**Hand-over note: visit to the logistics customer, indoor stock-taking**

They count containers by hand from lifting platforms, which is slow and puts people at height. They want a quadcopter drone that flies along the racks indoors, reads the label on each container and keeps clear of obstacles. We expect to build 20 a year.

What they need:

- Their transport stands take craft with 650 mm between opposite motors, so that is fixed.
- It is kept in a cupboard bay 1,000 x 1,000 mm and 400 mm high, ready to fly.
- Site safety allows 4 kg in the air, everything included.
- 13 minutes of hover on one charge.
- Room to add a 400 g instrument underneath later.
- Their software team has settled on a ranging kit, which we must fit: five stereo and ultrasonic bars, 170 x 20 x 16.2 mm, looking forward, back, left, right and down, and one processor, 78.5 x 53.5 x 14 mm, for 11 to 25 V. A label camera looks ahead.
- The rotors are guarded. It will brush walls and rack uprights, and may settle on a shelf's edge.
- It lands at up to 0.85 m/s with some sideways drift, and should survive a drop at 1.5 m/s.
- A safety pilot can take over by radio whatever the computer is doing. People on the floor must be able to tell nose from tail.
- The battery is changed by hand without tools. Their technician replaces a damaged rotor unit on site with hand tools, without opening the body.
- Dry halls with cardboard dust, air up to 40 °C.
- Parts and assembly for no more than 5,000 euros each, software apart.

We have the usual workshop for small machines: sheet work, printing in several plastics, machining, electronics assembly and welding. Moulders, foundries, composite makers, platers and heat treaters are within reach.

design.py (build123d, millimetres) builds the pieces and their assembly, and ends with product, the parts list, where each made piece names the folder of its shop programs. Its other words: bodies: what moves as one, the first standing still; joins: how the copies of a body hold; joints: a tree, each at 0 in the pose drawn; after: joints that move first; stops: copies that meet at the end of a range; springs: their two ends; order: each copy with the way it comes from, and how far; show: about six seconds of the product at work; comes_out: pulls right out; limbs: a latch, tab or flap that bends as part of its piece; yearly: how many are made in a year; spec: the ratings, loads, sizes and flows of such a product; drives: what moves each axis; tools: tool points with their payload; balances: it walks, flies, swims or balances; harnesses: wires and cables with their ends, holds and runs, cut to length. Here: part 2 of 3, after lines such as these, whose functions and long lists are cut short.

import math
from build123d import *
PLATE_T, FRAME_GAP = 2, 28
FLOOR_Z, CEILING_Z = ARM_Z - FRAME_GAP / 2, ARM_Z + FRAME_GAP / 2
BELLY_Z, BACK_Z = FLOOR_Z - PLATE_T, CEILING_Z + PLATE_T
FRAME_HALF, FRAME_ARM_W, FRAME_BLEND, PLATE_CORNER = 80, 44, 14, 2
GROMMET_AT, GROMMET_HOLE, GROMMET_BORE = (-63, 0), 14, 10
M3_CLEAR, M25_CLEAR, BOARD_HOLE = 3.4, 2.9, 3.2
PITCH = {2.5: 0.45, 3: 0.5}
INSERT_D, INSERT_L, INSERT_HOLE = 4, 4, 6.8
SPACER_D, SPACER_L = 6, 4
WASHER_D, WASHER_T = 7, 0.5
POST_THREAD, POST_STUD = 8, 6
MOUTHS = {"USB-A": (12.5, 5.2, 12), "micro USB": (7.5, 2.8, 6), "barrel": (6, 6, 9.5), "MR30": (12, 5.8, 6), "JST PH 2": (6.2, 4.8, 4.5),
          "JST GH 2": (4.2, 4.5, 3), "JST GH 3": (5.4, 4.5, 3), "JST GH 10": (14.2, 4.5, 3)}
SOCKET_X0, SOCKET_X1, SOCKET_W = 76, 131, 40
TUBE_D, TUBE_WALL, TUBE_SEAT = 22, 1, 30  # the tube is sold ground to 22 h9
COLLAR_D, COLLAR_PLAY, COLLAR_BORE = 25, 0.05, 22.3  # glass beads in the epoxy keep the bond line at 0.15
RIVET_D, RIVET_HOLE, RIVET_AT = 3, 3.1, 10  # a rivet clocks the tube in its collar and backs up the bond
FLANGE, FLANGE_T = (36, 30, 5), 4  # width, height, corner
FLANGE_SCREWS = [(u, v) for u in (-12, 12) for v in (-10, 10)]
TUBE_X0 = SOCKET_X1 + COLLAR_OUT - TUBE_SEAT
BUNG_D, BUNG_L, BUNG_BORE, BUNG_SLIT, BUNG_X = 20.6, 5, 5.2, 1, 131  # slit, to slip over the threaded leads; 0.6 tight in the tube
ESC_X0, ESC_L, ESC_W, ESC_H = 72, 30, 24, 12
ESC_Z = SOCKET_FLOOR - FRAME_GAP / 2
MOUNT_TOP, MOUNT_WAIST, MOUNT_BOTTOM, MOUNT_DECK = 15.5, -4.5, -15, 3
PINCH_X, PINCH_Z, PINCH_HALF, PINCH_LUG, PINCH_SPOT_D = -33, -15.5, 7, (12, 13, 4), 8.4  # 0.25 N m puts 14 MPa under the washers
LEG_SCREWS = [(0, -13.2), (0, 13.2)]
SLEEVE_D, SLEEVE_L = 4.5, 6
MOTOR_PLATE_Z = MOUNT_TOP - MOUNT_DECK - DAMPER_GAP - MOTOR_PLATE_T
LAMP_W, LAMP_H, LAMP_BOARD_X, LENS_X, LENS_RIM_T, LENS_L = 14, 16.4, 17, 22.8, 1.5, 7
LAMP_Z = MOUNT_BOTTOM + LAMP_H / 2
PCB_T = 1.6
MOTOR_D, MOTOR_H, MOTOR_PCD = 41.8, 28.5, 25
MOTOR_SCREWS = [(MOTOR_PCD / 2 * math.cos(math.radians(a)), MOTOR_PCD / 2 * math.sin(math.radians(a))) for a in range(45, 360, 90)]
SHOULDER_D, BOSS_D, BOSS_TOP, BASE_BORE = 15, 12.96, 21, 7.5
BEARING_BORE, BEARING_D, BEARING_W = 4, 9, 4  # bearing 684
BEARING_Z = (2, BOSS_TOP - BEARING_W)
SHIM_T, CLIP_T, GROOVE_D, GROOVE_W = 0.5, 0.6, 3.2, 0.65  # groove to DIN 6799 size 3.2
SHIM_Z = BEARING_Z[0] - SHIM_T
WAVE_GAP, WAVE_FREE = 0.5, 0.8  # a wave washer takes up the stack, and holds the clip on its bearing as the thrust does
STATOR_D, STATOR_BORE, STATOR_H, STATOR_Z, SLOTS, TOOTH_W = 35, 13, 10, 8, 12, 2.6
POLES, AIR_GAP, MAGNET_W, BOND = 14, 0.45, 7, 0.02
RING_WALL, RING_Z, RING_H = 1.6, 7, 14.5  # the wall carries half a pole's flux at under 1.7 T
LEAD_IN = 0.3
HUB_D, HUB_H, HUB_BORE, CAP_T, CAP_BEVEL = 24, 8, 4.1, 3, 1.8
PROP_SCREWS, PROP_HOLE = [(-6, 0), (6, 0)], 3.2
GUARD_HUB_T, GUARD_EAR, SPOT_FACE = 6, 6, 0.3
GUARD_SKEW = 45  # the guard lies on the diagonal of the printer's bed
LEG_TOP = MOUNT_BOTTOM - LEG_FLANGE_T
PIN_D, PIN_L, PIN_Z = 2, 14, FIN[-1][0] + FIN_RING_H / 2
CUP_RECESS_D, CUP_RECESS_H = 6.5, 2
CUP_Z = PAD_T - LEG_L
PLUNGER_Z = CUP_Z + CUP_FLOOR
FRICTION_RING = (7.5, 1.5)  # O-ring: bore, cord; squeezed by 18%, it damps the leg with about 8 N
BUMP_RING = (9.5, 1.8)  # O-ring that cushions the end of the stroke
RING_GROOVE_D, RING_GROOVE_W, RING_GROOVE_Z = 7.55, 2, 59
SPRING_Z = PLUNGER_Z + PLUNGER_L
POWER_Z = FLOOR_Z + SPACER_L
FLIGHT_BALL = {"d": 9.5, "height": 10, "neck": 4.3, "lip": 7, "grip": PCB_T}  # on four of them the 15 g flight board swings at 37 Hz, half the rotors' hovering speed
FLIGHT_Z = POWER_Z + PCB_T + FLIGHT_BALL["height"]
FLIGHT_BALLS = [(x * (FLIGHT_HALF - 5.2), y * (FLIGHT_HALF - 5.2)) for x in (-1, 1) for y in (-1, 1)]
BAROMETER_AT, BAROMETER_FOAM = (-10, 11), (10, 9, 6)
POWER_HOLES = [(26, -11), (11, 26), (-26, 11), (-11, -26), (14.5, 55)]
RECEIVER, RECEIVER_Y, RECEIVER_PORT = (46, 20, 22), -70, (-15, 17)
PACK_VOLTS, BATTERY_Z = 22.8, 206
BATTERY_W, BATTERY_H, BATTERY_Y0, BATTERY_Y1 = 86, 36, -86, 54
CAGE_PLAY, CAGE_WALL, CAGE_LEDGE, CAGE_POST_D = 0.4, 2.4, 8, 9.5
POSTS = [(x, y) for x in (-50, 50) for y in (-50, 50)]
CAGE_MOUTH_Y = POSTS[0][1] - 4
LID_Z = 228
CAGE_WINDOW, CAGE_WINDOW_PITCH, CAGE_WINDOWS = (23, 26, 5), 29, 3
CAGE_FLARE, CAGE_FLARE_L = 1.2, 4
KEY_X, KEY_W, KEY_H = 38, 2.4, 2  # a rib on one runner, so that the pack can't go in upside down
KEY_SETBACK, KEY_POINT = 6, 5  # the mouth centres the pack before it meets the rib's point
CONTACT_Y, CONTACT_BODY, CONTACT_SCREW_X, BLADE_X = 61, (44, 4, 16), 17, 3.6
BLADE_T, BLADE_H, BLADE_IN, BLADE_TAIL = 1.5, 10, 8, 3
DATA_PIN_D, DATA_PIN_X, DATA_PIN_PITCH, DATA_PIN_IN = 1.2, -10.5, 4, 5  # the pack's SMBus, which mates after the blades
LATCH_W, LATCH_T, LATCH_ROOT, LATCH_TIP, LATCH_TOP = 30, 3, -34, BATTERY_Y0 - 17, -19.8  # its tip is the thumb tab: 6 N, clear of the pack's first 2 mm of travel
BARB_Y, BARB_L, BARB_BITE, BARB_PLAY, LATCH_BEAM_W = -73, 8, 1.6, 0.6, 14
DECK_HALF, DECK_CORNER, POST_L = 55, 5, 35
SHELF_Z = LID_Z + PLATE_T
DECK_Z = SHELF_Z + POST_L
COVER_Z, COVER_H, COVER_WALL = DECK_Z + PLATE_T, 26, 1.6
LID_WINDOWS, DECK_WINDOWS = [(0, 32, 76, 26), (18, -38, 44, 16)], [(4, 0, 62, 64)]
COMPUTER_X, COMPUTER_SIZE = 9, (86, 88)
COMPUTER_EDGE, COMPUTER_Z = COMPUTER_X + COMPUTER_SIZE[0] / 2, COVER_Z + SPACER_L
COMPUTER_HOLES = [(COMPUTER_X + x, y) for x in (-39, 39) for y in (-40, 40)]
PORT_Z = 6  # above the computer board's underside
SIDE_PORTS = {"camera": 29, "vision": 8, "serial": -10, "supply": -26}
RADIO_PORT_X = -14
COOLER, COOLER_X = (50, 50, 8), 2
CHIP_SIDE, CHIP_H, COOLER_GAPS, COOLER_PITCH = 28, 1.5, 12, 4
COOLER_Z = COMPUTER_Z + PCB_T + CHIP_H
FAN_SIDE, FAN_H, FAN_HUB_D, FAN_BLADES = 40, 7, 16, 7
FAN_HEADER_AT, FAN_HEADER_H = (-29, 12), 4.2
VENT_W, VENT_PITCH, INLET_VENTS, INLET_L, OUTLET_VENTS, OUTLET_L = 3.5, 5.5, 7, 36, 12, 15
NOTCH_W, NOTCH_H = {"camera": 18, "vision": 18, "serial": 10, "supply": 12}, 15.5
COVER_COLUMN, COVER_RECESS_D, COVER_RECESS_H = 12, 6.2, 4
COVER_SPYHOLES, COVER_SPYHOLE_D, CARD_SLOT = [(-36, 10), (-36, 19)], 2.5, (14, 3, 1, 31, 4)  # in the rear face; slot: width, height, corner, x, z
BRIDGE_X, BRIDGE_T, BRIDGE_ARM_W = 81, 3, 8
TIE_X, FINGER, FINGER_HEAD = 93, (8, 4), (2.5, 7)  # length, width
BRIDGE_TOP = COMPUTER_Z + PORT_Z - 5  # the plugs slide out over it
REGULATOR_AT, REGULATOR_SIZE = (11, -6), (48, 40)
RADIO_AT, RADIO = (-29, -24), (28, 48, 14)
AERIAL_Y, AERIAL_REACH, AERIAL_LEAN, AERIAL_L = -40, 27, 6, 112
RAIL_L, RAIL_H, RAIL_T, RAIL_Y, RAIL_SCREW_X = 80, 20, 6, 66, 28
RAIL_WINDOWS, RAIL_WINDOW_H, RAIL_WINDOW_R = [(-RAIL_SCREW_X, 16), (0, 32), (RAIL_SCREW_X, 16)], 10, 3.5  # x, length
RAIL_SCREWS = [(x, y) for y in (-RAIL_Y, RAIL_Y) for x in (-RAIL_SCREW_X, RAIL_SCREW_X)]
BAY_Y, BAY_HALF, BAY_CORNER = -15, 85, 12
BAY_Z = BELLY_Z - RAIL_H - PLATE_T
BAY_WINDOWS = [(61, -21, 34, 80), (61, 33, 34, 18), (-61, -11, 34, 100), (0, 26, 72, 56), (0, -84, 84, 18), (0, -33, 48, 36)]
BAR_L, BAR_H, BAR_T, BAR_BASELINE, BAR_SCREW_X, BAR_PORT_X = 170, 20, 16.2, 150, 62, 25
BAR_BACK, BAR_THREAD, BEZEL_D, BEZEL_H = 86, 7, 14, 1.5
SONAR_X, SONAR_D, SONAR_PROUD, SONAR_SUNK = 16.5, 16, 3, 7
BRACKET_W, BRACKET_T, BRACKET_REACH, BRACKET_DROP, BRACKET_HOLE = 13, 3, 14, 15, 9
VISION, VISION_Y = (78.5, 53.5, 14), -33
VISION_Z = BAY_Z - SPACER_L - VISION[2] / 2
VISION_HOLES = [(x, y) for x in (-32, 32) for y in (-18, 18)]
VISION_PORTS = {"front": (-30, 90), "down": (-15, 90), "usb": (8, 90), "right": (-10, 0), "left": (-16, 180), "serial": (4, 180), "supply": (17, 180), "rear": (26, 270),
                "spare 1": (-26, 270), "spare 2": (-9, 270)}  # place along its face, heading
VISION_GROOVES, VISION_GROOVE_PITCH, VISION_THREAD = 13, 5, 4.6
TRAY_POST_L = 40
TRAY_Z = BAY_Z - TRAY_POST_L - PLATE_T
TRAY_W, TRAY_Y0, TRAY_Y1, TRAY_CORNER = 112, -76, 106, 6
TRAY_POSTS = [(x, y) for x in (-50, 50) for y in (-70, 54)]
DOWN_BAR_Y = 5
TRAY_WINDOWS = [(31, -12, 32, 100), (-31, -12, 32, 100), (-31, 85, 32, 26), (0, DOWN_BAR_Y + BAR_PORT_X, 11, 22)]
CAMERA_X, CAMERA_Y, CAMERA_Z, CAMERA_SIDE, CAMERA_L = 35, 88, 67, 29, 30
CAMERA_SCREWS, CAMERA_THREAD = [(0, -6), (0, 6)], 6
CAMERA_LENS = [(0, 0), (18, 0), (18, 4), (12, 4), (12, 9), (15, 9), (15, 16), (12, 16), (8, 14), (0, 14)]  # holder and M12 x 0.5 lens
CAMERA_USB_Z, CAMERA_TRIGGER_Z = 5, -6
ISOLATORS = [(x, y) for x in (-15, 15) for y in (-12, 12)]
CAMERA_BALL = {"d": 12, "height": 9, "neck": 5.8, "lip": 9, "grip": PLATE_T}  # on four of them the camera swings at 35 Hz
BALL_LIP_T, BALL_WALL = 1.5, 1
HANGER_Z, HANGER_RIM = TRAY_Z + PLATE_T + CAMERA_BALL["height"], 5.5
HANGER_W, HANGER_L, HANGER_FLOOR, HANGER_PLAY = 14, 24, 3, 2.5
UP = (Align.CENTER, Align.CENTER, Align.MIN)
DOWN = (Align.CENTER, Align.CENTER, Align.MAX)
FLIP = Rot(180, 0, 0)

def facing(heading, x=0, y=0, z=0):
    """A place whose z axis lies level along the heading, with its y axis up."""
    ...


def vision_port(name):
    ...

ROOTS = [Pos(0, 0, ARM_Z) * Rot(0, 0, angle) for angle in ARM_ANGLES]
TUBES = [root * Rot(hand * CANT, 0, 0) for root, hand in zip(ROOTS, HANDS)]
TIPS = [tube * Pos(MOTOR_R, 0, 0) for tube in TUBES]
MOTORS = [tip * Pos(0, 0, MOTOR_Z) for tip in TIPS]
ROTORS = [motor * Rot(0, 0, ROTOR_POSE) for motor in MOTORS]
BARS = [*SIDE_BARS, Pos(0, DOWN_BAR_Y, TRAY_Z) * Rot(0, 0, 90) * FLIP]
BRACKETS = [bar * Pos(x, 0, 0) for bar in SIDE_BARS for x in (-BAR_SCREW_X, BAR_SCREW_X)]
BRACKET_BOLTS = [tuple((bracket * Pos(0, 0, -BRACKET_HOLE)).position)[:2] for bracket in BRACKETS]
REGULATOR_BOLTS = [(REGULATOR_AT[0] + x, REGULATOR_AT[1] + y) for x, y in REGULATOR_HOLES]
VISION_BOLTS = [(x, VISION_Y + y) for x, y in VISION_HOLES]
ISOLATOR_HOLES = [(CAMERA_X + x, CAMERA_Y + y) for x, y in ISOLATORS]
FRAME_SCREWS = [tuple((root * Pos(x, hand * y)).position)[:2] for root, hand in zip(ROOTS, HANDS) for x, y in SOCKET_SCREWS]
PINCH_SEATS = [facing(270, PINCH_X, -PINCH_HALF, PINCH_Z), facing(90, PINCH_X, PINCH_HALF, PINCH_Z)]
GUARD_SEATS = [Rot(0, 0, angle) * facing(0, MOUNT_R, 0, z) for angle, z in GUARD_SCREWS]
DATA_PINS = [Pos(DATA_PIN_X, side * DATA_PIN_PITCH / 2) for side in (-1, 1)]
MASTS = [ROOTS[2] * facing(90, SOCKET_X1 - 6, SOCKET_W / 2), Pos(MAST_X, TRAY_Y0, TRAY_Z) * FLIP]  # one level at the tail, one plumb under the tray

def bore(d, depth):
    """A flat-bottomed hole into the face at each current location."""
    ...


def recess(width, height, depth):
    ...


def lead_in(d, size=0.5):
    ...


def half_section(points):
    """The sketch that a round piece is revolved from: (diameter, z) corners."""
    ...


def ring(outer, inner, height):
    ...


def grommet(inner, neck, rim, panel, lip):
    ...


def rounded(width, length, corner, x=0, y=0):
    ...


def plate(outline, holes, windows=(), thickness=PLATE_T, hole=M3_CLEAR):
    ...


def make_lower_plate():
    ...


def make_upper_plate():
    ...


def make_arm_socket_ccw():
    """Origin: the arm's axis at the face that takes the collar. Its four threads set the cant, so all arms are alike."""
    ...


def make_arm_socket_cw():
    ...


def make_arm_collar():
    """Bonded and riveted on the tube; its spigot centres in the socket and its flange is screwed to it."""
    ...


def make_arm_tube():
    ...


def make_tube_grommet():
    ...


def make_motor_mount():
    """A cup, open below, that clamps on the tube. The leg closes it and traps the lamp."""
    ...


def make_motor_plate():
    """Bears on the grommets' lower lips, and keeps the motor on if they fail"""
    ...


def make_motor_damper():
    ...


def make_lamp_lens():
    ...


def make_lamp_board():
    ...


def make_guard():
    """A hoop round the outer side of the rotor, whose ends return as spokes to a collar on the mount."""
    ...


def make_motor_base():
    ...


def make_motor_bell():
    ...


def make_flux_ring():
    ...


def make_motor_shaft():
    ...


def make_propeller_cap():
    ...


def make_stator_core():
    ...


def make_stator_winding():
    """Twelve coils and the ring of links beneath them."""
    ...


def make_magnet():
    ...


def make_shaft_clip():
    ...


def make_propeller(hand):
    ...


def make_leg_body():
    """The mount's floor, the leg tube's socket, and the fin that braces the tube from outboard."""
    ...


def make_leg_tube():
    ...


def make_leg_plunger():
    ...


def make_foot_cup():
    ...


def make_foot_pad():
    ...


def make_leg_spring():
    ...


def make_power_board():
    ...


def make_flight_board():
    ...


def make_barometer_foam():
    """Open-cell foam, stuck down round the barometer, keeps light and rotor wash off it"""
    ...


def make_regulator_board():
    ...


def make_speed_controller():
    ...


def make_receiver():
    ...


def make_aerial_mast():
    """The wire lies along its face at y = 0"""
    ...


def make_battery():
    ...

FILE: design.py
def make_battery_cage():
    """The battery slides in from the tail onto its contacts; a tongue beneath it catches in its notch until a thumb presses it down."""
    bottom, top = BACK_Z - BATTERY_Z, LID_Z - BATTERY_Z
    inside, rear, front = BATTERY_W + 2 * CAGE_PLAY, CAGE_MOUTH_Y, BATTERY_Y1 + CAGE_WALL
    with BuildPart() as part:
        with BuildSketch(Plane.XY.offset(bottom)):
            with Locations((0, (rear + front) / 2)):
                Rectangle(inside + 2 * CAGE_WALL, front - rear)
            with Locations(*[(x - math.copysign(1, x), y) for x, y in POSTS]):
                RectangleRounded(CAGE_POST_D + 2, CAGE_POST_D, 3.5)
            with Locations((0, BATTERY_Y1)):
                Rectangle(inside - 2 * CAGE_LEDGE, BATTERY_Y1 - BATTERY_Y0, align=(Align.CENTER, Align.MAX), mode=Mode.SUBTRACT)
        extrude(amount=top - bottom)
        with Locations(facing(90, 0, BATTERY_Y1, CAGE_PLAY / 2)):
            recess(inside, BATTERY_H + CAGE_PLAY, BATTERY_Y1 - BATTERY_Y0)
        # Flared mouth and key rib
        for y, flare in ((rear - 1, CAGE_FLARE), (rear - 1 + CAGE_FLARE_L, 0)):
            with BuildSketch(Plane(facing(90, 0, y, CAGE_PLAY / 2))):
                Rectangle(inside + 2 * flare, BATTERY_H + CAGE_PLAY + 2 * flare)
        loft(mode=Mode.SUBTRACT)
        point, flank = rear + KEY_SETBACK, KEY_W / 2
        with BuildSketch(Plane(Pos(KEY_X, 0, -BATTERY_H / 2))):
            Polygon((-0.3, point), (0.3, point), (flank, point + KEY_POINT), (flank, BATTERY_Y1), (-flank, BATTERY_Y1), (-flank, point + KEY_POINT), align=None)
        extrude(amount=KEY_H)
        # Cooling windows
        with BuildSketch(Plane.YZ):
            with GridLocations(CAGE_WINDOW_PITCH, 0, CAGE_WINDOWS, 1):
                RectangleRounded(*CAGE_WINDOW)
        extrude(amount=BATTERY_W, both=True, mode=Mode.SUBTRACT)
        # Seat of the contact block
        with Locations(facing(90, y=CONTACT_Y)):
            Box(CONTACT_BODY[0], CONTACT_BODY[2], CONTACT_Y - BATTERY_Y1, align=DOWN)
            recess(2 * abs(DATA_PIN_X) + 3, BLADE_H + 2, CONTACT_Y - BATTERY_Y1)
            with GridLocations(2 * CONTACT_SCREW_X, 0, 2, 1):
                bore(INSERT_D, INSERT_L + 1.2)
        # Cross beam, latch tongue and barb
        with Locations((0, LATCH_ROOT + LATCH_BEAM_W / 2, bottom)):
            Box(inside, LATCH_BEAM_W, LATCH_TOP - bottom, align=UP)
        crest = BARB_BITE - BATTERY_H / 2
        with BuildSketch(Plane.YZ):
            Polygon((LATCH_TIP, LATCH_TOP - LATCH_T), (LATCH_ROOT, LATCH_TOP - LATCH_T), (LATCH_ROOT, LATCH_TOP), (BARB_Y + BARB_L, LATCH_TOP), (BARB_Y + BARB_L, crest),
                    (BARB_Y + BARB_L - 1.2, crest), (BARB_Y, LATCH_TOP), (LATCH_TIP, LATCH_TOP), align=None)
        extrude(amount=LATCH_W / 2, both=True)
        with Locations(*[Pos(x, y, z) * turn for x, y in POSTS for z, turn in ((top, Location()), (bottom, FLIP))]):
            bore(INSERT_D, INSERT_HOLE)
    return part.part


def make_contact_block():
    width, thickness, height = CONTACT_BODY
    with BuildPart() as part:
        extrude(rounded(width, height, 3), thickness)
        with GridLocations(2 * CONTACT_SCREW_X, 0, 2, 1):
            Hole(M3_CLEAR / 2)
        with GridLocations(2 * BLADE_X, 0, 2, 1):
            Box(BLADE_T, BLADE_H, thickness, align=UP, mode=Mode.SUBTRACT)
        with Locations(*DATA_PINS):
            Hole(DATA_PIN_D / 2)
    return part.part


def make_contact_blade():
    with BuildPart() as part:
        with Locations((0, 0, CONTACT_BODY[1] + BLADE_TAIL)):
            Box(BLADE_T, BLADE_H, BLADE_TAIL + CONTACT_BODY[1] + CONTACT_Y - BATTERY_Y1 + BLADE_IN, align=DOWN)
        chamfer(part.edges().group_by(Axis.Z)[0], LEAD_IN)
    return part.part


def make_contact_pin():
    with BuildPart() as part:
        with Locations((0, 0, CONTACT_BODY[1] + BLADE_TAIL)):
            Cylinder(DATA_PIN_D / 2, BLADE_TAIL + CONTACT_BODY[1] + CONTACT_Y - BATTERY_Y1 + DATA_PIN_IN, align=DOWN)
        chamfer(part.edges().group_by(Axis.Z)[0], LEAD_IN)
    return part.part


# ---- Upper deck
def make_cage_lid():
    return plate(rounded(2 * DECK_HALF, 2 * DECK_HALF, DECK_CORNER), [*POSTS, *REGULATOR_BOLTS], LID_WINDOWS)


def make_computer_deck():
    return plate(rounded(2 * DECK_HALF, 2 * DECK_HALF, DECK_CORNER), [*POSTS, *COMPUTER_HOLES], DECK_WINDOWS)


def make_computer_cover():
    side, room = 2 * DECK_HALF, COVER_H - COVER_WALL
    with BuildPart() as part:
        extrude(rounded(side, side, DECK_CORNER), COVER_H)
        fillet(part.edges().group_by(Axis.Z)[-1], 1.2)
        with BuildSketch():
            Rectangle(side - 2 * COVER_WALL, side - 2 * COVER_WALL)
            with Locations(*[(x + math.copysign(2, x), y + math.copysign(2, y)) for x, y in POSTS]):
                RectangleRounded(COVER_COLUMN, COVER_COLUMN, 4, mode=Mode.SUBTRACT)
        extrude(amount=room, mode=Mode.SUBTRACT)
        with Locations(*[(x, y, COVER_H) for x, y in POSTS]):
            bore(M3_CLEAR, COVER_H)
            bore(COVER_RECESS_D, COVER_RECESS_H)
        # Notches for the plugs
        notches = [(facing(0, DECK_HALF, SIDE_PORTS[port]), width) for port, width in NOTCH_W.items()]
        for place, width in [*notches, (facing(90, RADIO_PORT_X, DECK_HALF), NOTCH_W["camera"])]:
            extrude(place * rounded(width, 2 * NOTCH_H, 1.5), -2 * COVER_WALL, mode=Mode.SUBTRACT)
        # Card slot, and two holes for the board's lamps
        extrude(facing(270, y=-DECK_HALF) * rounded(*CARD_SLOT), -2 * COVER_WALL, mode=Mode.SUBTRACT)
        with Locations(*[facing(270, x, -DECK_HALF, z) for x, z in COVER_SPYHOLES]):
            bore(COVER_SPYHOLE_D, 2 * COVER_WALL)
        # Air comes in over the fan and leaves on the left
        with Locations((COOLER_X, 0, COVER_H)):
            with GridLocations(0, VENT_PITCH, 1, INLET_VENTS):
                recess(INLET_L, VENT_W, 2 * COVER_WALL)
        with Locations(facing(180, -DECK_HALF, 0, COVER_H / 2)):
            with GridLocations(VENT_PITCH, 0, OUTLET_VENTS, 1):
                recess(VENT_W, OUTLET_L, 2 * COVER_WALL)
    return part.part


def make_cable_bridge():
    """The computer's cables are tied to its fingers right behind their plugs, which then carry no loop and can't work out. Origin: the deck's underside"""
    (x, y), top, t = COMPUTER_HOLES[-1], BRIDGE_TOP - DECK_Z, BRIDGE_T
    start, edge = x - BRIDGE_ARM_W / 2, TIE_X - FINGER[0] / 2
    with BuildPart() as part:
        with BuildSketch(Plane.XZ) as side:
            Polygon((start, -t), (BRIDGE_X + t, -t), (BRIDGE_X + t, top - t), (edge, top - t), (edge, top), (BRIDGE_X, top), (BRIDGE_X, 0), (start, 0), align=None)
            fillet(side.vertices().filter_by_position(Axis.X, BRIDGE_X - 1, edge - 1), 2)
        extrude(amount=y + BRIDGE_ARM_W / 2, both=True)
        extrude(facing(0, start) * rounded(2 * y - BRIDGE_ARM_W, t, 1), edge - start, mode=Mode.SUBTRACT)
        recess(2 * edge, 2 * y - BRIDGE_ARM_W, t)
        with BuildSketch(Plane.XY.offset(top)):
            with Locations(*[(TIE_X, along) for along in SIDE_PORTS.values()]):
                Rectangle(*FINGER)
                with Locations((FINGER[0] / 2, 0)):
                    RectangleRounded(*FINGER_HEAD, 1)
        extrude(amount=-t)
        with Locations(*COMPUTER_HOLES[2:]):
            Hole(M3_CLEAR / 2)
    return part.part


def make_computer():
    usb, serial, jack = ((14.5, 14), MOUTHS["USB-A"]), ((7, 5), MOUTHS["JST GH 3"]), ((9, 14), MOUTHS["barrel"])
    sockets = [(facing(0, COMPUTER_EDGE, SIDE_PORTS[port], PORT_Z), kind) for port, kind in (("camera", usb), ("vision", usb), ("serial", serial), ("supply", jack))]
    with BuildPart() as part:
        add(plate(rounded(*COMPUTER_SIZE, 3, COMPUTER_X), COMPUTER_HOLES, thickness=PCB_T, hole=BOARD_HOLE))
        with Locations((COOLER_X, 0, PCB_T)):
            Box(CHIP_SIDE, CHIP_SIDE, CHIP_H, align=UP)
        with Locations((*FAN_HEADER_AT, PCB_T + FAN_HEADER_H)):
            Box(6, 6, FAN_HEADER_H, align=DOWN)
            recess(*MOUTHS["JST GH 2"])
        for place, ((width, depth), mouth) in [*sockets, (facing(90, RADIO_PORT_X, COMPUTER_SIZE[1] / 2, PORT_Z), usb)]:
            with Locations(place):
                Box(width, 2 * (PORT_Z - PCB_T), depth, align=DOWN)
                recess(*mouth)
    return part.part


def make_heat_sink():
    with BuildPart() as part:
        Box(*COOLER, align=UP)
        with Locations((0, 0, COOLER[2])):
            with GridLocations(0, COOLER_PITCH, 1, COOLER_GAPS):
                recess(COOLER[0], COOLER_PITCH - 1.2, COOLER[2] - 2)
    return part.part


def make_fan():
    with BuildPart() as part:
        with BuildSketch():
            RectangleRounded(FAN_SIDE, FAN_SIDE, 3)
            Circle(FAN_SIDE / 2 - 1.5, mode=Mode.SUBTRACT)
            Circle(FAN_HUB_D / 2)
            with PolarLocations((FAN_SIDE + FAN_HUB_D) / 4 - 1, FAN_BLADES):
                Rectangle(13.2, 1, rotation=25)
        extrude(amount=FAN_H)
    return part.part


def make_radio():
    width, length, height = RADIO
    with BuildPart() as part:
        Box(*RADIO)
        fillet(part.edges().filter_by(Axis.Z), 2)
        with Locations(facing(180, -width / 2, AERIAL_Y - RADIO_AT[1])):
            Cylinder(6.35 / 2, 6, align=UP)  # RP-SMA jack, 1/4-36
        with Locations(facing(90, 0, length / 2)):
            recess(*MOUTHS["micro USB"])
    return part.part


def make_aerial():
    """A whip on a knuckle. Its nut's axis is z."""
    with BuildPart() as part:
        Cylinder(4.5, AERIAL_REACH, align=UP)
        with Locations((0, 0, AERIAL_REACH)):
            Cylinder(5.2, 10, rotation=(0, 90, 0))
            with Locations(Rot(AERIAL_LEAN - 90, 0, 0)):
                Cone(4.2, 3.6, 0.5 * AERIAL_L, align=UP)
                Cone(3, 2, AERIAL_L, align=UP)
        with Locations(FLIP):
            bore(6.35, 7)
    return part.part


# ---- Sensor bay
def make_bay_rail():
    with BuildPart() as part:
        extrude(rounded(RAIL_L, RAIL_H, PLATE_CORNER), RAIL_T / 2, both=True)
        for x, length in RAIL_WINDOWS:
            extrude(rounded(length, RAIL_WINDOW_H, RAIL_WINDOW_R, x), RAIL_T, both=True, mode=Mode.SUBTRACT)
        with Locations(facing(90, -RAIL_SCREW_X), facing(90, RAIL_SCREW_X)):
            Hole(1.5)
    return part.part


def make_bay_plate():
    return plate(rounded(2 * BAY_HALF, 2 * BAY_HALF, BAY_CORNER, 0, BAY_Y), [*RAIL_SCREWS, *BRACKET_BOLTS, *VISION_BOLTS, *TRAY_POSTS], BAY_WINDOWS)


def make_sensor_tray():
    hanger_window = (CAMERA_X, CAMERA_Y, HANGER_W + 2 * HANGER_PLAY, HANGER_L + 2 * HANGER_PLAY)
    with BuildPart() as part:
        add(plate(rounded(TRAY_W, TRAY_Y1 - TRAY_Y0, TRAY_CORNER, 0, (TRAY_Y0 + TRAY_Y1) / 2), TRAY_POSTS, [*TRAY_WINDOWS, hanger_window]))
        with Locations((0, DOWN_BAR_Y - BAR_SCREW_X), (0, DOWN_BAR_Y + BAR_SCREW_X)):
            Hole(M25_CLEAR / 2)
        with Locations(*RAIL_SCREWS):  # a key reaches the bay screws through these
            Hole(M3_CLEAR / 2)
        with Locations(*ISOLATOR_HOLES):
            Hole(CAMERA_BALL["neck"] / 2)
    return part.part


def make_bar_bracket():
    """Origin: the screw hole in the bar's back. y is up."""
    top = BAR_H / 2
    with BuildPart() as part:
        with BuildSketch(Plane.YZ) as side:
            Polygon((top, 0), (top - BRACKET_DROP, 0), (top - BRACKET_DROP, -BRACKET_T), (top - BRACKET_T, -BRACKET_T), (top - BRACKET_T, -BRACKET_REACH), (top, -BRACKET_REACH), align=None)
            fillet(side.vertices().sort_by_distance((top - BRACKET_T, -BRACKET_T, 0))[0], 2)
        extrude(amount=BRACKET_W / 2, both=True)
        bore(M25_CLEAR, BRACKET_T)
        with Locations(facing(90, 0, top, -BRACKET_HOLE)):
            bore(M3_CLEAR, BRACKET_T)
    return part.part


def make_sensor_bar():
    """Two monochrome cameras and an ultrasonic pair, looking along z."""
    with BuildPart() as part:
        extrude(rounded(BAR_L, BAR_H, 3), BAR_T)
        chamfer(part.edges().group_by(Axis.Z)[-1], 1)
        with Locations((0, 0, BAR_T)):
            with GridLocations(BAR_BASELINE, 0, 2, 1):
                Cylinder(BEZEL_D / 2, BEZEL_H, align=UP)
                with Locations((0, 0, BEZEL_H)):
                    lead_in(6, 2.5)
            with GridLocations(2 * SONAR_X, 0, 2, 1):
                bore(SONAR_D, SONAR_SUNK)
        with Locations(FLIP):
            with GridLocations(2 * BAR_SCREW_X, 0, 2, 1):
                bore(2.5, BAR_THREAD)
            with Locations((BAR_PORT_X, 0)):
                recess(*MOUTHS["JST GH 10"])
    return part.part


def make_sonar():
    with BuildPart() as part:
        Cylinder(SONAR_D / 2, SONAR_SUNK + SONAR_PROUD, align=DOWN)
        bore(SONAR_D - 6, SONAR_SUNK + SONAR_PROUD)
    return part.part


def make_vision_processor():
    kinds = {"usb": "micro USB", "serial": "JST GH 3", "supply": "JST PH 2"}
    with BuildPart() as part:
        Box(*VISION)
        fillet(part.edges().filter_by(Axis.Z), 1.5)
        with Locations((0, 0, VISION[2] / 2)):
            with Locations(*VISION_HOLES):
                bore(3, VISION_THREAD)
        with Locations(Pos(0, 0, -VISION[2] / 2) * FLIP):
            with GridLocations(VISION_GROOVE_PITCH, 0, VISION_GROOVES, 1):
                recess(VISION_GROOVE_PITCH / 2, 0.75 * VISION[1], 1.5)
        for name in VISION_PORTS:
            with Locations(vision_port(name)):
                recess(*MOUTHS[kinds.get(name, "JST GH 10")])
    return part.part


# ---- Label camera
def make_camera_hanger():
    """Stands on the four isolators, with its stem down through the tray: without them it still can't fall. Origin: the middle of its flange's underside."""
    drop = HANGER_Z - CAMERA_Z - CAMERA_SIDE / 2
    x, y = ISOLATORS[-1]
    with BuildPart() as part:
        add(plate(rounded(2 * (x + HANGER_RIM), 2 * (y + HANGER_RIM), HANGER_RIM), ISOLATORS, hole=CAMERA_BALL["neck"]))
        extrude(rounded(HANGER_W, HANGER_L, 4), -drop)
        extrude(Pos(0, 0, HANGER_FLOOR - drop) * rounded(HANGER_W - 4, HANGER_L - 4, 2), drop, mode=Mode.SUBTRACT)
        with Locations(*CAMERA_SCREWS):
            Hole(M3_CLEAR / 2)
    return part.part


def make_camera():
    with BuildPart() as part:
        Box(CAMERA_SIDE, CAMERA_L, CAMERA_SIDE)
        chamfer(part.edges().filter_by(Axis.Y), 1.5)
        revolve(facing(90, y=CAMERA_L / 2) * half_section(CAMERA_LENS), Axis.Y)
        with Locations(*[(x, y, CAMERA_SIDE / 2) for x, y in CAMERA_SCREWS]):
            bore(3, CAMERA_THREAD)
        with Locations(facing(270, 0, -CAMERA_L / 2, CAMERA_USB_Z)):
            recess(*MOUTHS["micro USB"])
        with Locations(facing(0, CAMERA_SIDE / 2, 0, CAMERA_TRIGGER_Z)):
            recess(*MOUTHS["JST GH 2"])
    return part.part


# ---- Standard parts
def make_button_screw(length):
    """ISO 7380, M3."""
    with BuildPart() as part:
        revolve(half_section([(0, -length), (3, -length), (3, 0), (5.7, 0), (5.7, 0.25), (5.2, 0.65), (2.8, 1.65), (0, 1.65)]), Axis.Z)
        with BuildSketch(Plane.XY.offset(0.6)):
            RegularPolygon(1, 6, major_radius=False)
        extrude(amount=2, mode=Mode.SUBTRACT)
    return part.part


def make_cap_screw(length):
    """ISO 4762, M2.5."""
    with BuildPart() as part:
        Cylinder(1.25, length, align=DOWN)
        Cylinder(2.25, 2.5, align=UP)
        with BuildSketch(Plane.XY.offset(1.1)):
            RegularPolygon(1, 6, major_radius=False)
        extrude(amount=2, mode=Mode.SUBTRACT)
    return part.part


def make_lock_nut():
    """ISO 10511, M3."""
    with BuildPart() as part:
        with BuildSketch():
            RegularPolygon(2.75, 6, major_radius=False)
        extrude(amount=2.4)
        Cylinder(2.6, 4, align=UP)
        Hole(1.5)
    return part.part


def make_spacer():
    return ring(SPACER_D, BOARD_HOLE, SPACER_L)


def make_motor_sleeve():
    return ring(SLEEVE_D, BOARD_HOLE, SLEEVE_L)


def make_bearing_outer_ring():
    return ring(BEARING_D, 5.8, BEARING_W)


def make_bearing_inner_ring():
    return ring(5.6, BEARING_BORE, BEARING_W)


def make_shim_washer():
    return ring(5.5, HUB_BORE, SHIM_T)


def make_wave_washer():
    return ring(5.5, HUB_BORE, WAVE_FREE)


def make_washer():
    """ISO 7089, M3."""
    return ring(WASHER_D, BOARD_HOLE, WASHER_T)


def make_stop_pin():
    return ring(PIN_D, 1.2, PIN_L)


def make_insert():
    with BuildPart() as part:
        Cylinder(INSERT_D / 2, INSERT_L, align=DOWN)
        Hole(1.5)
    return part.part


def make_post(length, stud):
    """A hexagon standoff, M3, tapped at the top; below it has a stud, or is tapped too."""
    with BuildPart() as part:
        with BuildSketch():
            RegularPolygon(2.75, 6, major_radius=False)
        extrude(amount=length)
        with Locations((0, 0, length)):
            bore(3, POST_THREAD)
        with Locations(FLIP):
            if stud:
                Cylinder(1.5, stud, align=UP)
            else:
                bore(3, POST_THREAD)
    return part.part


def make_damping_ball(d, height, neck, lip, grip):
    """A hollow silicone ball whose two necks are buttoned into holes."""
    seat, inner = height / 2, neck - 2 * BALL_WALL
    with BuildPart() as part:
        for end, middle, mode in ((lip, d, Mode.ADD), (inner, d - 2 * BALL_WALL, Mode.SUBTRACT)):
            with BuildSketch(Plane.XZ):
                with BuildLine():
                    ThreePointArc((end / 2, -seat), (middle / 2, 0), (end / 2, seat))
                    Polyline((end / 2, seat), (0, seat), (0, -seat), (end / 2, -seat))
                make_face()
            revolve(axis=Axis.Z, mode=mode)
        button = [(inner, seat), (neck, seat), (neck, seat + grip), (lip, seat + grip), (lip - 1, seat + grip + BALL_LIP_T), (inner, seat + grip + BALL_LIP_T)]
        for side in (-1, 1):
            revolve(half_section([(across, side * z) for across, z in button]), Axis.Z)
    return part.part


def make_o_ring(inner, cord):
    with BuildPart() as part:
        Torus((inner + cord) / 2, cord / 2)
    return part.part


def make_rivet():
    """A blind rivet, as set."""
    grip = (COLLAR_D - TUBE_D) / 2 + TUBE_WALL
    with BuildPart() as part:
        revolve(half_section([(0, 0.9), (3, 0.9), (6, 0.3), (6, 0), (RIVET_HOLE, 0), (RIVET_HOLE, -grip - 0.1), (4.2, -grip - 0.3), (4.2, -grip - 1.4), (RIVET_D, -grip - 2.2), (0, -grip - 2.2)]), Axis.Z)
    return part.part


def make_grommet():
    return grommet(GROMMET_BORE, GROMMET_HOLE, GROMMET_HOLE + 2, PLATE_T, 1.5)


if __name__ == "__main__":
    m3 = {length: make_button_screw(length) for length in (6, 8, 10, 12, 14, 16, 20, 30)}
    m25, lock_nut = make_cap_screw(8), make_lock_nut()
    insert, spacer, washer, rivet = make_insert(), make_spacer(), make_washer(), make_rivet()
    socket_ccw, socket_cw, collar, arm_tube, controller = make_arm_socket_ccw(), make_arm_socket_cw(), make_arm_collar(), make_arm_tube(), make_speed_controller()
    bung, sleeve, wave_washer, mast = make_tube_grommet(), make_motor_sleeve(), make_wave_washer(), make_aerial_mast()
    friction_ring, bump_ring, flight_ball = make_o_ring(*FRICTION_RING), make_o_ring(*BUMP_RING), make_damping_ball(**FLIGHT_BALL)
    mount, motor_plate, damper, guard, lens, lamp = make_motor_mount(), make_motor_plate(), make_motor_damper(), make_guard(), make_lamp_lens(), make_lamp_board()
    base, bell, flux_ring, shaft, cap = make_motor_base(), make_motor_bell(), make_flux_ring(), make_motor_shaft(), make_propeller_cap()
    core, winding, magnet, clip = make_stator_core(), make_stator_winding(), make_magnet(), make_shaft_clip()
    outer_race, inner_race, shim = make_bearing_outer_ring(), make_bearing_inner_ring(), make_shim_washer()
    propellers = {hand: make_propeller(hand) for hand in (1, -1)}
    leg_body, leg_tube, plunger, cup, pad, spring, pin = make_leg_body(), make_leg_tube(), make_leg_plunger(), make_foot_cup(), make_foot_pad(), make_leg_spring(), make_stop_pin()
    rail, bracket, bar, sonar, isolator = make_bay_rail(), make_bar_bracket(), make_sensor_bar(), make_sonar(), make_damping_ball(**CAMERA_BALL)
    blade, data_pin = make_contact_blade(), make_contact_pin()
    deck_post, tray_post = make_post(POST_L, POST_STUD), make_post(TRAY_POST_L, 0)
    contacts = facing(90, 0, CONTACT_Y, BATTERY_Z)
    guard_seats = [tip * seat for tip in TIPS for seat in GUARD_SEATS]

    assembly = Compound(children=[
        Pos(0, 0, BELLY_Z) * make_lower_plate(),  # Lower plate-1
        Pos(0, 0, CEILING_Z) * make_upper_plate(),  # Upper plate-1
        Pos(*GROMMET_AT, BELLY_Z) * make_grommet(),  # Grommet-1
        *[root * Pos(SOCKET_X1, 0, 0) * socket_ccw for root in ROOTS[0::2]],  # Arm socket CCW
        *[root * Pos(SOCKET_X1, 0, 0) * socket_cw for root in ROOTS[1::2]],  # Arm socket CW
        *[Pos(x, y, BELLY_Z) * FLIP * m3[8] for x, y in FRAME_SCREWS],  # Lower frame screw
        *[Pos(x, y, BACK_Z) * m3[8] for x, y in FRAME_SCREWS],  # Upper frame screw
        *[root * Pos(ESC_X0, 0, ESC_Z) * controller for root in ROOTS],  # Speed controller
        *[tube * facing(0, SOCKET_X1) * collar for tube in TUBES],  # Arm collar
        *[tube * facing(90, SOCKET_X1 + RIVET_AT, COLLAR_D / 2) * rivet for tube in TUBES],  # Collar rivet
        *[tube * facing(0, SOCKET_X1 + FLANGE_T, u, v) * m25 for tube in TUBES for u, v in FLANGE_SCREWS],  # Collar screw

        *[tube * facing(0, TUBE_X0) * arm_tube for tube in TUBES],  # Arm tube
        *[root * facing(0, BUNG_X - BUNG_L / 2) * bung for root in ROOTS],  # Tube grommet
        *[tip * mount for tip in TIPS],  # Motor mount
        *[tip * seat * washer for tip in TIPS for seat in PINCH_SEATS],  # Pinch washer
        *[tip * PINCH_SEATS[0] * Pos(0, 0, WASHER_T) * m3[20] for tip in TIPS],  # Pinch screw
        *[tip * PINCH_SEATS[1] * Pos(0, 0, WASHER_T) * lock_nut for tip in TIPS],  # Pinch nut
        *[tip * Pos(PINCH_X, 0, MOUNT_TOP) * insert for tip in TIPS],  # Lock insert
        *[tip * Pos(PINCH_X, 0, MOUNT_TOP) * m3[6] for tip in TIPS],  # Lock screw
        *[tip * Pos(0, 0, MOTOR_PLATE_Z) * motor_plate for tip in TIPS],  # Motor plate
        *[tip * Pos(x, y, MOUNT_TOP - MOUNT_DECK) * damper for tip in TIPS for x, y in MOTOR_SCREWS],  # Motor damper
        *[motor * Pos(x, y, -SLEEVE_L) * sleeve for motor in MOTORS for x, y in MOTOR_SCREWS],  # Motor sleeve
        *[tip * Pos(x, y, MOTOR_PLATE_Z) * FLIP * m3[12] for tip in TIPS for x, y in MOTOR_SCREWS],  # Motor screw
        *[tip * facing(0, LAMP_BOARD_X, 0, LAMP_Z) * lamp for tip in TIPS[:2]],  # Red lamp board
        *[tip * facing(0, LAMP_BOARD_X, 0, LAMP_Z) * lamp for tip in TIPS[2:]],  # Green lamp board
        *[tip * facing(0, LENS_X, 0, LAMP_Z) * lens for tip in TIPS[:2]],  # Red lens
        *[tip * facing(0, LENS_X, 0, LAMP_Z) * lens for tip in TIPS[2:]],  # Green lens
        *[tip * Rot(0, 0, -GUARD_SKEW) * guard for tip in TIPS],  # Guard
        *[seat * Pos(0, 0, -0.2) * insert for seat in guard_seats],  # Guard insert
        *[seat * Pos(0, 0, GUARD_HUB_T - SPOT_FACE) * m3[10] for seat in guard_seats],  # Guard screw
        *[motor * base for motor in MOTORS],  # Motor base
        *[motor * Pos(0, 0, STATOR_Z) * core for motor in MOTORS],  # Stator core
        *[motor * Pos(0, 0, STATOR_Z) * winding for motor in MOTORS],  # Stator winding
        *[motor * Pos(0, 0, z) * outer_race for motor in MOTORS for z in BEARING_Z],  # Bearing outer ring
        *[rotor * Pos(0, 0, z) * inner_race for rotor in ROTORS for z in BEARING_Z],  # Bearing inner ring
        *[rotor * Pos(0, 0, SHIM_Z) * shim for rotor in ROTORS],  # Shim washer
        *[rotor * Pos(0, 0, BOSS_TOP + (WAVE_GAP - WAVE_FREE) / 2) * wave_washer for rotor in ROTORS],  # Wave washer
        *[rotor * shaft for rotor in ROTORS],  # Motor shaft
        *[rotor * Pos(0, 0, SHIM_Z - CLIP_T) * clip for rotor in ROTORS],  # Shaft clip
        *[rotor * bell for rotor in ROTORS],  # Motor bell
        *[rotor * Pos(0, 0, RING_Z) * flux_ring for rotor in ROTORS],  # Flux ring
        *[rotor * Pos(0, 0, STATOR_Z) * Rot(0, 0, 360 * k / POLES) * magnet for rotor in ROTORS for k in range(POLES)],  # Magnet
        *[rotor * Pos(0, 0, MOTOR_H) * propellers[1] for rotor in ROTORS[0::2]],  # Propeller CCW
        *[rotor * Pos(0, 0, MOTOR_H) * propellers[-1] for rotor in ROTORS[1::2]],  # Propeller CW
        *[rotor * Pos(0, 0, MOTOR_H + HUB_H) * cap for rotor in ROTORS],  # Propeller cap
        *[rotor * Pos(x, y, MOTOR_H + HUB_H + CAP_T) * m3[16] for rotor in ROTORS for x, y in PROP_SCREWS],  # Propeller screw
        *[tip * leg_body for tip in TIPS],  # Leg body
        *[tip * Pos(x, y, MOUNT_BOTTOM) * FLIP * insert for tip in TIPS for x, y in LEG_SCREWS],  # Leg insert
        *[tip * Pos(x, y, LEG_TOP) * FLIP * m3[8] for tip in TIPS for x, y in LEG_SCREWS],  # Leg screw
        *[tip * Pos(0, 0, LEG_TOP) * leg_tube for tip in TIPS],  # Leg tube
        *[tip * Pos(0, 0, SPRING_Z) * spring for tip in TIPS],  # Leg spring
        *[tip * facing(90, 0, -PIN_L / 2, PIN_Z) * pin for tip in TIPS],  # Stop pin
        *[tip * Pos(0, 0, PLUNGER_Z) * plunger for tip in TIPS],  # Leg plunger
        *[tip * Pos(0, 0, PLUNGER_Z + RING_GROOVE_Z) * friction_ring for tip in TIPS],  # Friction ring
        *[tip * Pos(0, 0, PLUNGER_Z + BUMP_RING[1] / 2) * bump_ring for tip in TIPS],  # Bump ring
        *[tip * Pos(0, 0, CUP_Z) * cup for tip in TIPS],  # Foot cup
        *[tip * Pos(0, 0, CUP_Z + CUP_RECESS_H) * FLIP * m3[10] for tip in TIPS],  # Foot screw
        *[tip * Pos(0, 0, CUP_Z) * pad for tip in TIPS],  # Foot pad
        Pos(0, 0, POWER_Z) * make_power_board(),  # Power board-1
        Pos(0, 0, FLIGHT_Z) * make_flight_board(),  # Flight board-1
        *[Pos(x, y, FLOOR_Z) * spacer for x, y in POWER_HOLES],  # Power spacer
        *[Pos(x, y, FLIGHT_Z - FLIGHT_BALL["height"] / 2) * flight_ball for x, y in FLIGHT_BALLS],  # Flight isolator
        Pos(*BAROMETER_AT, FLIGHT_Z + PCB_T) * make_barometer_foam(),  # Barometer foam-1
        *[Pos(x, y, POWER_Z + PCB_T) * m3[14] for x, y in POWER_HOLES],  # Power screw
        *[Pos(x, y, BELLY_Z) * FLIP * lock_nut for x, y in POWER_HOLES],  # Stack nut
        Pos(0, RECEIVER_Y, FLOOR_Z) * make_receiver(),  # Receiver-1
        *[place * mast for place in MASTS],  # Aerial mast
        Pos(0, 0, BATTERY_Z) * make_battery(),  # Battery-1
        Pos(0, 0, BATTERY_Z) * make_battery_cage(),  # Battery cage-1
        *[Pos(x, y, BACK_Z) * FLIP * insert for x, y in POSTS],  # Cage insert
        *[Pos(x, y, CEILING_Z) * FLIP * m3[8] for x, y in POSTS],  # Cage screw
        contacts * make_contact_block(),  # Contact block-1
        *[contacts * Pos(x, 0) * blade for x in (-BLADE_X, BLADE_X)],  # Contact blade
        *[contacts * place * data_pin for place in DATA_PINS],  # Contact pin
        *[contacts * Pos(x, 0) * insert for x in (-CONTACT_SCREW_X, CONTACT_SCREW_X)],  # Contact insert
        *[contacts * Pos(x, 0, CONTACT_BODY[1]) * m3[8] for x in (-CONTACT_SCREW_X, CONTACT_SCREW_X)],  # Contact screw
        Pos(0, 0, LID_Z) * make_cage_lid(),  # Cage lid-1
        *[Pos(x, y, LID_Z) * insert for x, y in POSTS],  # Lid insert
        *[Pos(x, y, SHELF_Z) * deck_post for x, y in POSTS],  # Deck post
        Pos(*REGULATOR_AT, SHELF_Z + SPACER_L) * make_regulator_board(),  # Regulator board-1
        *[Pos(x, y, SHELF_Z) * spacer for x, y in REGULATOR_BOLTS],  # Regulator spacer
        *[Pos(x, y, LID_Z) * FLIP * m3[14] for x, y in REGULATOR_BOLTS],  # Regulator screw
        *[Pos(x, y, SHELF_Z + SPACER_L + PCB_T) * lock_nut for x, y in REGULATOR_BOLTS],  # Regulator nut
        Pos(*RADIO_AT, SHELF_Z + RADIO[2] / 2) * make_radio(),  # Radio-1
        facing(180, RADIO_AT[0] - RADIO[0] / 2, AERIAL_Y, SHELF_Z + RADIO[2] / 2) * make_aerial(),  # Aerial-1
        Pos(0, 0, DECK_Z) * make_computer_deck(),  # Computer deck-1
        Pos(0, 0, COMPUTER_Z) * make_computer(),  # Computer-1
        Pos(COOLER_X, 0, COOLER_Z) * make_heat_sink(),  # Heat sink-1
        Pos(COOLER_X, 0, COOLER_Z + COOLER[2]) * make_fan(),  # Fan-1
        *[Pos(x, y, COVER_Z) * spacer for x, y in COMPUTER_HOLES],  # Computer spacer
        *[Pos(x, y, COMPUTER_Z + PCB_T) * m3[16] for x, y in COMPUTER_HOLES],  # Computer screw
        Pos(0, 0, DECK_Z) * make_cable_bridge(),  # Cable bridge-1
        *[Pos(x, y, DECK_Z) * FLIP * lock_nut for x, y in COMPUTER_HOLES[:2]],  # Computer nut
        *[Pos(x, y, DECK_Z - BRIDGE_T) * FLIP * lock_nut for x, y in COMPUTER_HOLES[2:]],  # Computer nut
        Pos(0, 0, COVER_Z) * make_computer_cover(),  # Computer cover-1
        *[Pos(x, y, COVER_Z + COVER_H - COVER_RECESS_H) * m3[30] for x, y in POSTS],  # Cover screw
        *[facing(90, 0, y, BELLY_Z - RAIL_H / 2) * rail for y in (-RAIL_Y, RAIL_Y)],  # Bay rail
        *[Pos(x, y, FLOOR_Z) * m3[8] for x, y in RAIL_SCREWS],  # Rail screw
        Pos(0, 0, BAY_Z) * make_bay_plate(),  # Bay plate-1
        *[Pos(x, y, BAY_Z) * FLIP * m3[8] for x, y in RAIL_SCREWS],  # Bay screw
        *[place * bar for place in BARS],  # Sensor bar
        *[place * Pos(x, 0, BAR_T + SONAR_PROUD) * sonar for place in BARS for x in (-SONAR_X, SONAR_X)],  # Sonar
        *[place * bracket for place in BRACKETS],  # Bar bracket
        *[place * Pos(0, 0, -BRACKET_T) * FLIP * m25 for place in BRACKETS],  # Bar screw
        *[BARS[-1] * Pos(x, 0, -PLATE_T) * FLIP * m25 for x in (-BAR_SCREW_X, BAR_SCREW_X)],  # Bar screw
        *[Pos(x, y, BAY_Z + PLATE_T) * m3[10] for x, y in BRACKET_BOLTS],  # Bracket screw
        *[Pos(x, y, BAY_Z - BRACKET_T) * FLIP * lock_nut for x, y in BRACKET_BOLTS],  # Bracket nut
        Pos(0, VISION_Y, VISION_Z) * make_vision_processor(),  # Vision processor-1
        *[Pos(x, y, BAY_Z - SPACER_L) * spacer for x, y in VISION_BOLTS],  # Vision spacer
        *[Pos(x, y, BAY_Z + PLATE_T) * m3[10] for x, y in VISION_BOLTS],  # Vision screw
        *[Pos(x, y, TRAY_Z + PLATE_T) * tray_post for x, y in TRAY_POSTS],  # Tray post
        *[Pos(x, y, BAY_Z + PLATE_T) * m3[8] for x, y in TRAY_POSTS],  # Post screw
        Pos(0, 0, TRAY_Z) * make_sensor_tray(),  # Sensor tray-1
        *[Pos(x, y, TRAY_Z) * FLIP * m3[8] for x, y in TRAY_POSTS],  # Tray screw
        *[Pos(x, y, HANGER_Z - CAMERA_BALL["height"] / 2) * isolator for x, y in ISOLATOR_HOLES],  # Isolator
        Pos(CAMERA_X, CAMERA_Y, HANGER_Z) * make_camera_hanger(),  # Camera hanger-1
        Pos(CAMERA_X, CAMERA_Y, CAMERA_Z) * make_camera(),  # Label camera-1
        *[Pos(CAMERA_X + x, CAMERA_Y + y, CAMERA_Z + CAMERA_SIDE / 2 + HANGER_FLOOR) * m3[8] for x, y in CAMERA_SCREWS],  # Camera screw
    ])


# ---- The product
def at(place, x=0, y=0, z=0):
    return [round(v, 3) for v in (place * Pos(x, y, z)).position]


def way(place, x=0, y=0, z=0):
    return [round(v, 6) for v in (place * Pos(x, y, z)).position - place.position]


def copies(name, count=1, lot=0):
    """The names of one lot of a piece's copies: an arm's, or a sensor bar's."""
    return [f"{name}-{lot * count + n + 1}" for n in range(count)]


def put(names, direction, travel=30):
    return {"put": [names] if isinstance(names, str) else names, "from": direction, "travel": travel}


def made(folder, material, finish):
    return {"folder": folder, "material": material, "finish": finish}


def unit(name, finish, grams, **more):
    return {"bought": name, "finish": finish, "grams": grams, **more}


def thread(d, start, end, male=False, pitch=None):
    return {"male": male, "d": d, "pitch": pitch or PITCH[d], "from": start, "to": end}


ARMS = range(4)
ABOVE, BELOW, AHEAD, ASTERN, RIGHT, LEFT = [0, 0, 1], [0, 0, -1], [0, 1, 0], [0, -1, 0], [1, 0, 0], [-1, 0, 0]
PROPELLERS = ["Propeller CCW-1", "Propeller CW-1", "Propeller CCW-2", "Propeller CW-2"]
SOCKETS = ["Arm socket CCW-1", "Arm socket CW-1", "Arm socket CCW-2", "Arm socket CW-2"]
LAMPS = [*copies("Red lamp board", 2), *copies("Green lamp board", 2)]
LENSES = [*copies("Red lens", 2), *copies("Green lens", 2)]
LAMINATE = "phenolic laminate"
ALLOY, CARBON, NYLON, ANODISED = "aluminium 6061-T6", "#1b1b1d plastic", "#202022 plastic", "#1e1e20 anodised"
STATOR = "wound motor stator 3510, 12 slots, 350 rpm/V, 22.8 V, 15 A"
BAR = "stereo camera and ultrasonic sensor bar, 0.2 to 20 m, 5 V"
COMPUTER = "single-board computer 12 V 18 W with heat sink and fan"
CONTACTS = "blade battery connector, 2 poles of 60 A and 2 data pins"
# Screws in metal threads go in with medium threadlocker; each foot screw is kept in by the pad over its head.
FASTENERS = {
    "ISO7380 M3x6": ["Lock screw"],
    "ISO7380 M3x8": ["Lower frame screw", "Upper frame screw", "Leg screw", "Cage screw", "Contact screw", "Rail screw", "Bay screw", "Post screw", "Tray screw", "Camera screw"],
    "ISO7380 M3x10": ["Guard screw", "Foot screw", "Bracket screw", "Vision screw"],
    "ISO7380 M3x12": ["Motor screw"],
    "ISO7380 M3x14": ["Regulator screw", "Power screw"],
    "ISO7380 M3x16": ["Propeller screw", "Computer screw"],
    "ISO7380 M3x20": ["Pinch screw"],
    "ISO7380 M3x30": ["Cover screw"],
    "ISO4762 M2.5x8": ["Collar screw", "Bar screw"],
    "ISO10511 M3": ["Pinch nut", "Regulator nut", "Stack nut", "Computer nut", "Bracket nut"],
    "ISO7089 M3": ["Pinch washer"],
    "DIN6799 3.2": ["Shaft clip"],
}

PIECES = {
    "Lower plate": made("lower_plate", LAMINATE, CARBON),
    "Upper plate": made("upper_plate", LAMINATE, CARBON),
    "Cage lid": made("cage_lid", LAMINATE, CARBON),
    "Computer deck": made("computer_deck", LAMINATE, CARBON),
    "Bay plate": made("bay_plate", LAMINATE, CARBON),
    "Sensor tray": made("sensor_tray", LAMINATE, CARBON),
    "Arm tube": made("arm_tube", LAMINATE, CARBON),
    "Leg tube": made("leg_tube", LAMINATE, CARBON),
    "Arm socket CCW": made("arm_socket_ccw", ALLOY, ANODISED),
    "Arm socket CW": made("arm_socket_cw", ALLOY, ANODISED),
    "Arm collar": made("arm_collar", ALLOY, ANODISED),
    "Bay rail": made("bay_rail", ALLOY, ANODISED),
    "Motor base": made("motor_base", ALLOY, ANODISED),
    "Motor bell": made("motor_bell", "aluminium 7075-T6", ANODISED),
    "Propeller cap": made("propeller_cap", ALLOY, "anodised aluminium"),
    "Flux ring": made("flux_ring", "mild steel S235", "blackened steel"),
    "Motor shaft": made("motor_shaft", "stainless steel 420", "stainless steel"),
    "Motor plate": made("motor_plate", "aluminium 5052-H32", "aluminium"),
    "Barometer foam": made("barometer_foam", "foam", "black foam"),
    "Tube grommet": made("tube_grommet", "rubber NR", "black rubber"),
    "Motor mount": made("motor_mount", "PA12", NYLON),
    "Guard": made("guard", "PA12", NYLON),
    "Leg body": made("leg_body", "PA12", NYLON),
    "Battery cage": made("battery_cage", "PA12", NYLON),
    "Camera hanger": made("camera_hanger", "PA12", NYLON),
    "Cable bridge": made("cable_bridge", "PA12", NYLON),
    "Aerial mast": made("aerial_mast", "PA12", NYLON),
    "Computer cover": made("computer_cover", "PA12", "#ececea plastic"),
    "Bar bracket": made("bar_bracket", "PETG", NYLON),
    "Red lens": made("lamp_lens", "PETG", "#d8281e clear plastic"),
    "Green lens": made("lamp_lens", "PETG", "#19e08c clear plastic"),
    "Leg plunger": made("leg_plunger", "acetal (POM)", NYLON),
    "Foot cup": made("foot_cup", "PA6", "#303032 plastic"),
    "Leg spring": made("leg_spring", "spring steel", "steel"),
    "Power board": made("power_board", "FR4", "black plastic"),
    "Flight board": made("flight_board", "FR4", "black plastic"),
    "Regulator board": made("regulator_board", "FR4", "black plastic"),
    "Red lamp board": made("red_lamp_board", "FR4", "white plastic"),
    "Green lamp board": made("green_lamp_board", "FR4", "white plastic"),
    "Stator core": unit(STATOR, "steel", 35, material="electrical steel M270-35A"),
    "Stator winding": unit(STATOR, "copper", 15, material="copper"),
    "Magnet": unit("arc magnet N45SH, 7 x 10 x 1.3", "nickel", 0.7),
    "Bearing outer ring": {"bought": "BEARING 684"},
    "Bearing inner ring": {"bought": "BEARING 684"},
    "Shim washer": unit("shim washer 4 x 5.5 x 0.5", "brass", 0.05),
    "Wave washer": unit("wave washer 4.1 x 5.5 x 0.08, 0.8 free, 5 N at 0.5", "steel", 0.01, material="spring steel", flexible=True),
    "Propeller CCW": unit("propeller 13 x 4.5, anticlockwise", "#2a2a2c plastic", 19, material="PA6-GF30"),
    "Propeller CW": unit("propeller 13 x 4.5, clockwise", "#2a2a2c plastic", 19, material="PA6-GF30"),
    "Speed controller": unit("brushless speed controller 26.1 V 20 A, sensorless", "#2c2c30 plastic", 20),
    "Receiver": unit("2.4 GHz radio control receiver 5 V, S.BUS, with two wire aerials", "#5a5a60 plastic", 18),
    "Battery": unit("lithium polymer battery pack 6S 22.8 V 5700 mAh with switch, SMBus gauge, balancing, protection and thermistor", "#55565c plastic", 676),
    "Contact block": unit(CONTACTS, "black plastic", 4),
    "Contact blade": unit(CONTACTS, "brass", 2.8, material="brass C260"),
    "Contact pin": unit(CONTACTS, "brass", 0.2, material="brass C260"),
    "Computer": unit(COMPUTER, "#1d5c34 plastic", 75),
    "Heat sink": unit(COMPUTER, "aluminium", 26, material="aluminium 6063-T6"),
    "Fan": unit(COMPUTER, "black plastic", 9),
    "Radio": unit("Wi-Fi radio module, USB, 5 V", "#252528 plastic", 18,
                  threads=[thread(6.35, [-RADIO[0] / 2, AERIAL_Y - RADIO_AT[1], 0], [-RADIO[0] / 2 - 6, AERIAL_Y - RADIO_AT[1], 0], True, 0.706)]),
    "Aerial": unit("Wi-Fi whip aerial, RP-SMA", "#4a4a4e plastic", 10, threads=[thread(6.35, [0, 0, 0], [0, 0, 7], pitch=0.706)]),
    "Sensor bar": unit(BAR, "#3c3c40 plastic", 39, threads=[thread(2.5, [x, 0, 0], [x, 0, BAR_THREAD]) for x in (-BAR_SCREW_X, BAR_SCREW_X)]),
    "Sonar": unit(BAR, "aluminium", 2),
    "Vision processor": unit("five-channel vision processor, 11 to 25 V, 12 W", "#2c2c30 plastic", 64,
                             threads=[thread(3, [x, y, VISION[2] / 2], [x, y, VISION[2] / 2 - VISION_THREAD]) for x, y in VISION_HOLES]),
    "Label camera": unit("USB camera 5 V, 5 megapixels, global shutter, 8 mm M12 lens", "#26262a plastic", 45,
                         threads=[thread(3, [x, y, CAMERA_SIDE / 2], [x, y, CAMERA_SIDE / 2 - CAMERA_THREAD]) for x, y in CAMERA_SCREWS]),
    "Isolator": unit("silicone damping ball 12 x 9, 0.6 N/mm", "black rubber", 0.7, material="silicone"),
    "Flight isolator": unit("silicone damping ball 9.5 x 10, 0.2 N/mm", "black rubber", 0.5, material="silicone"),
    "Motor damper": unit("rubber grommet, 50 Shore A, 4.5 mm bore, for a 6 mm hole in a 3 mm panel", "black rubber", 0.2, material="rubber NR"),
    "Friction ring": {"bought": "ORING {}x{}".format(*FRICTION_RING)},  # with silicone grease
    "Bump ring": {"bought": "ORING {}x{}".format(*BUMP_RING)},
    "Collar rivet": unit("blind rivet ISO 15983 3 x 6", "blackened steel", 0.4, material="stainless steel 304", set=True),
    "Deck post": unit("aluminium standoff M3 x 35, male-female", ANODISED, 2.4, material=ALLOY, threads=[thread(3, [0, 0, 0], [0, 0, -POST_STUD], True), thread(3, [0, 0, POST_L], [0, 0, POST_L - POST_THREAD])]),
    "Tray post": unit("aluminium standoff M3 x 40, female-female", "aluminium", 2.5, material=ALLOY,
                      threads=[thread(3, [0, 0, 0], [0, 0, POST_THREAD]), thread(3, [0, 0, TRAY_POST_L], [0, 0, TRAY_POST_L - POST_THREAD])]),
    "Stop pin": unit("spring pin ISO 8752 2 x 14", "blackened steel", 0.2, material="spring steel"),
    "Foot pad": {"bought": "FOOT 16x3"},
    "Grommet": unit("rubber grommet, 10 mm bore, for a 14 mm hole", "black rubber", 0.6, material="rubber"),
    "Motor sleeve": unit("aluminium spacer 4.5 x 3.2 x 6", "aluminium", 0.13, material=ALLOY),
    **{name: unit("nylon spacer 6 x 3.2 x 4", "black plastic", 0.1, material="PA6") for name in ("Power spacer", "Regulator spacer", "Computer spacer", "Vision spacer")},
    **{name: {"bought": "INSERT M3x4"} for name in ("Guard insert", "Leg insert", "Lock insert", "Cage insert", "Lid insert", "Contact insert")},
    **{name: {"bought": standard, "finish": "blackened steel"} for standard, names in FASTENERS.items() for name in names},
}


def rotor_copies(k):
    counts = {"Motor bell": 1, "Motor shaft": 1, "Flux ring": 1, "Magnet": POLES, "Bearing inner ring": 2, "Shim washer": 1, "Wave washer": 1, "Shaft clip": 1, "Propeller cap": 1, "Propeller screw": 2}
    return [*(copy for name, count in counts.items() for copy in copies(name, count, k)), PROPELLERS[k]]


def arm_joins(k):
    n = k + 1
    return [
        [f"Arm tube-{n}", f"Arm collar-{n}", "glue"],
        [f"Motor mount-{n}", f"Arm tube-{n}", "clamp"],
        [f"Speed controller-{n}", SOCKETS[k], "glue"],  # thermal tape
        [f"Stator core-{n}", f"Motor base-{n}", "glue"],  # retaining compound
        [f"Motor shaft-{n}", f"Motor bell-{n}", "press"],
        [f"Flux ring-{n}", f"Motor bell-{n}", "glue"],
        [f"Leg tube-{n}", f"Leg body-{n}", "glue"],
        [f"Stop pin-{n}", f"Leg tube-{n}", "press"],  # 2.3 across when free, drawn as fitted
        [f"Foot pad-{n}", f"Foot cup-{n}", "glue"],
        *[[copy, f"Flux ring-{n}", "glue"] for copy in copies("Magnet", POLES, k)],
        *[[copy, f"Motor base-{n}", "press"] for copy in copies("Bearing outer ring", 2, k)],
        [f"Tube grommet-{n}", f"Arm tube-{n}", "press"],
        *[[copy, f"Motor mount-{n}", "press"] for copy in copies("Guard insert", 3, k) + copies("Leg insert", 2, k) + copies("Lock insert", 1, k)],  # knurled and melted in
    ]


def guard_ways(k):
    return [way(TIPS[k] * seat, z=1) for seat in GUARD_SEATS]


def arm_steps(k):
    """The bare arm is screwed on first: a 200 mm hexagon blade then reaches its screws straight from outboard."""
    n, outboard = k + 1, way(TUBES[k], x=1)
    return [
        {"group": f"arm {n}", "steps": [{"put": [f"Arm collar-{n}"]}, put(f"Arm tube-{n}", outboard, 40), put(f"Collar rivet-{n}", way(TUBES[k], y=1))]},
        put(f"@arm {n}", outboard), put(copies("Collar screw", 4, k), outboard, 200),
    ]
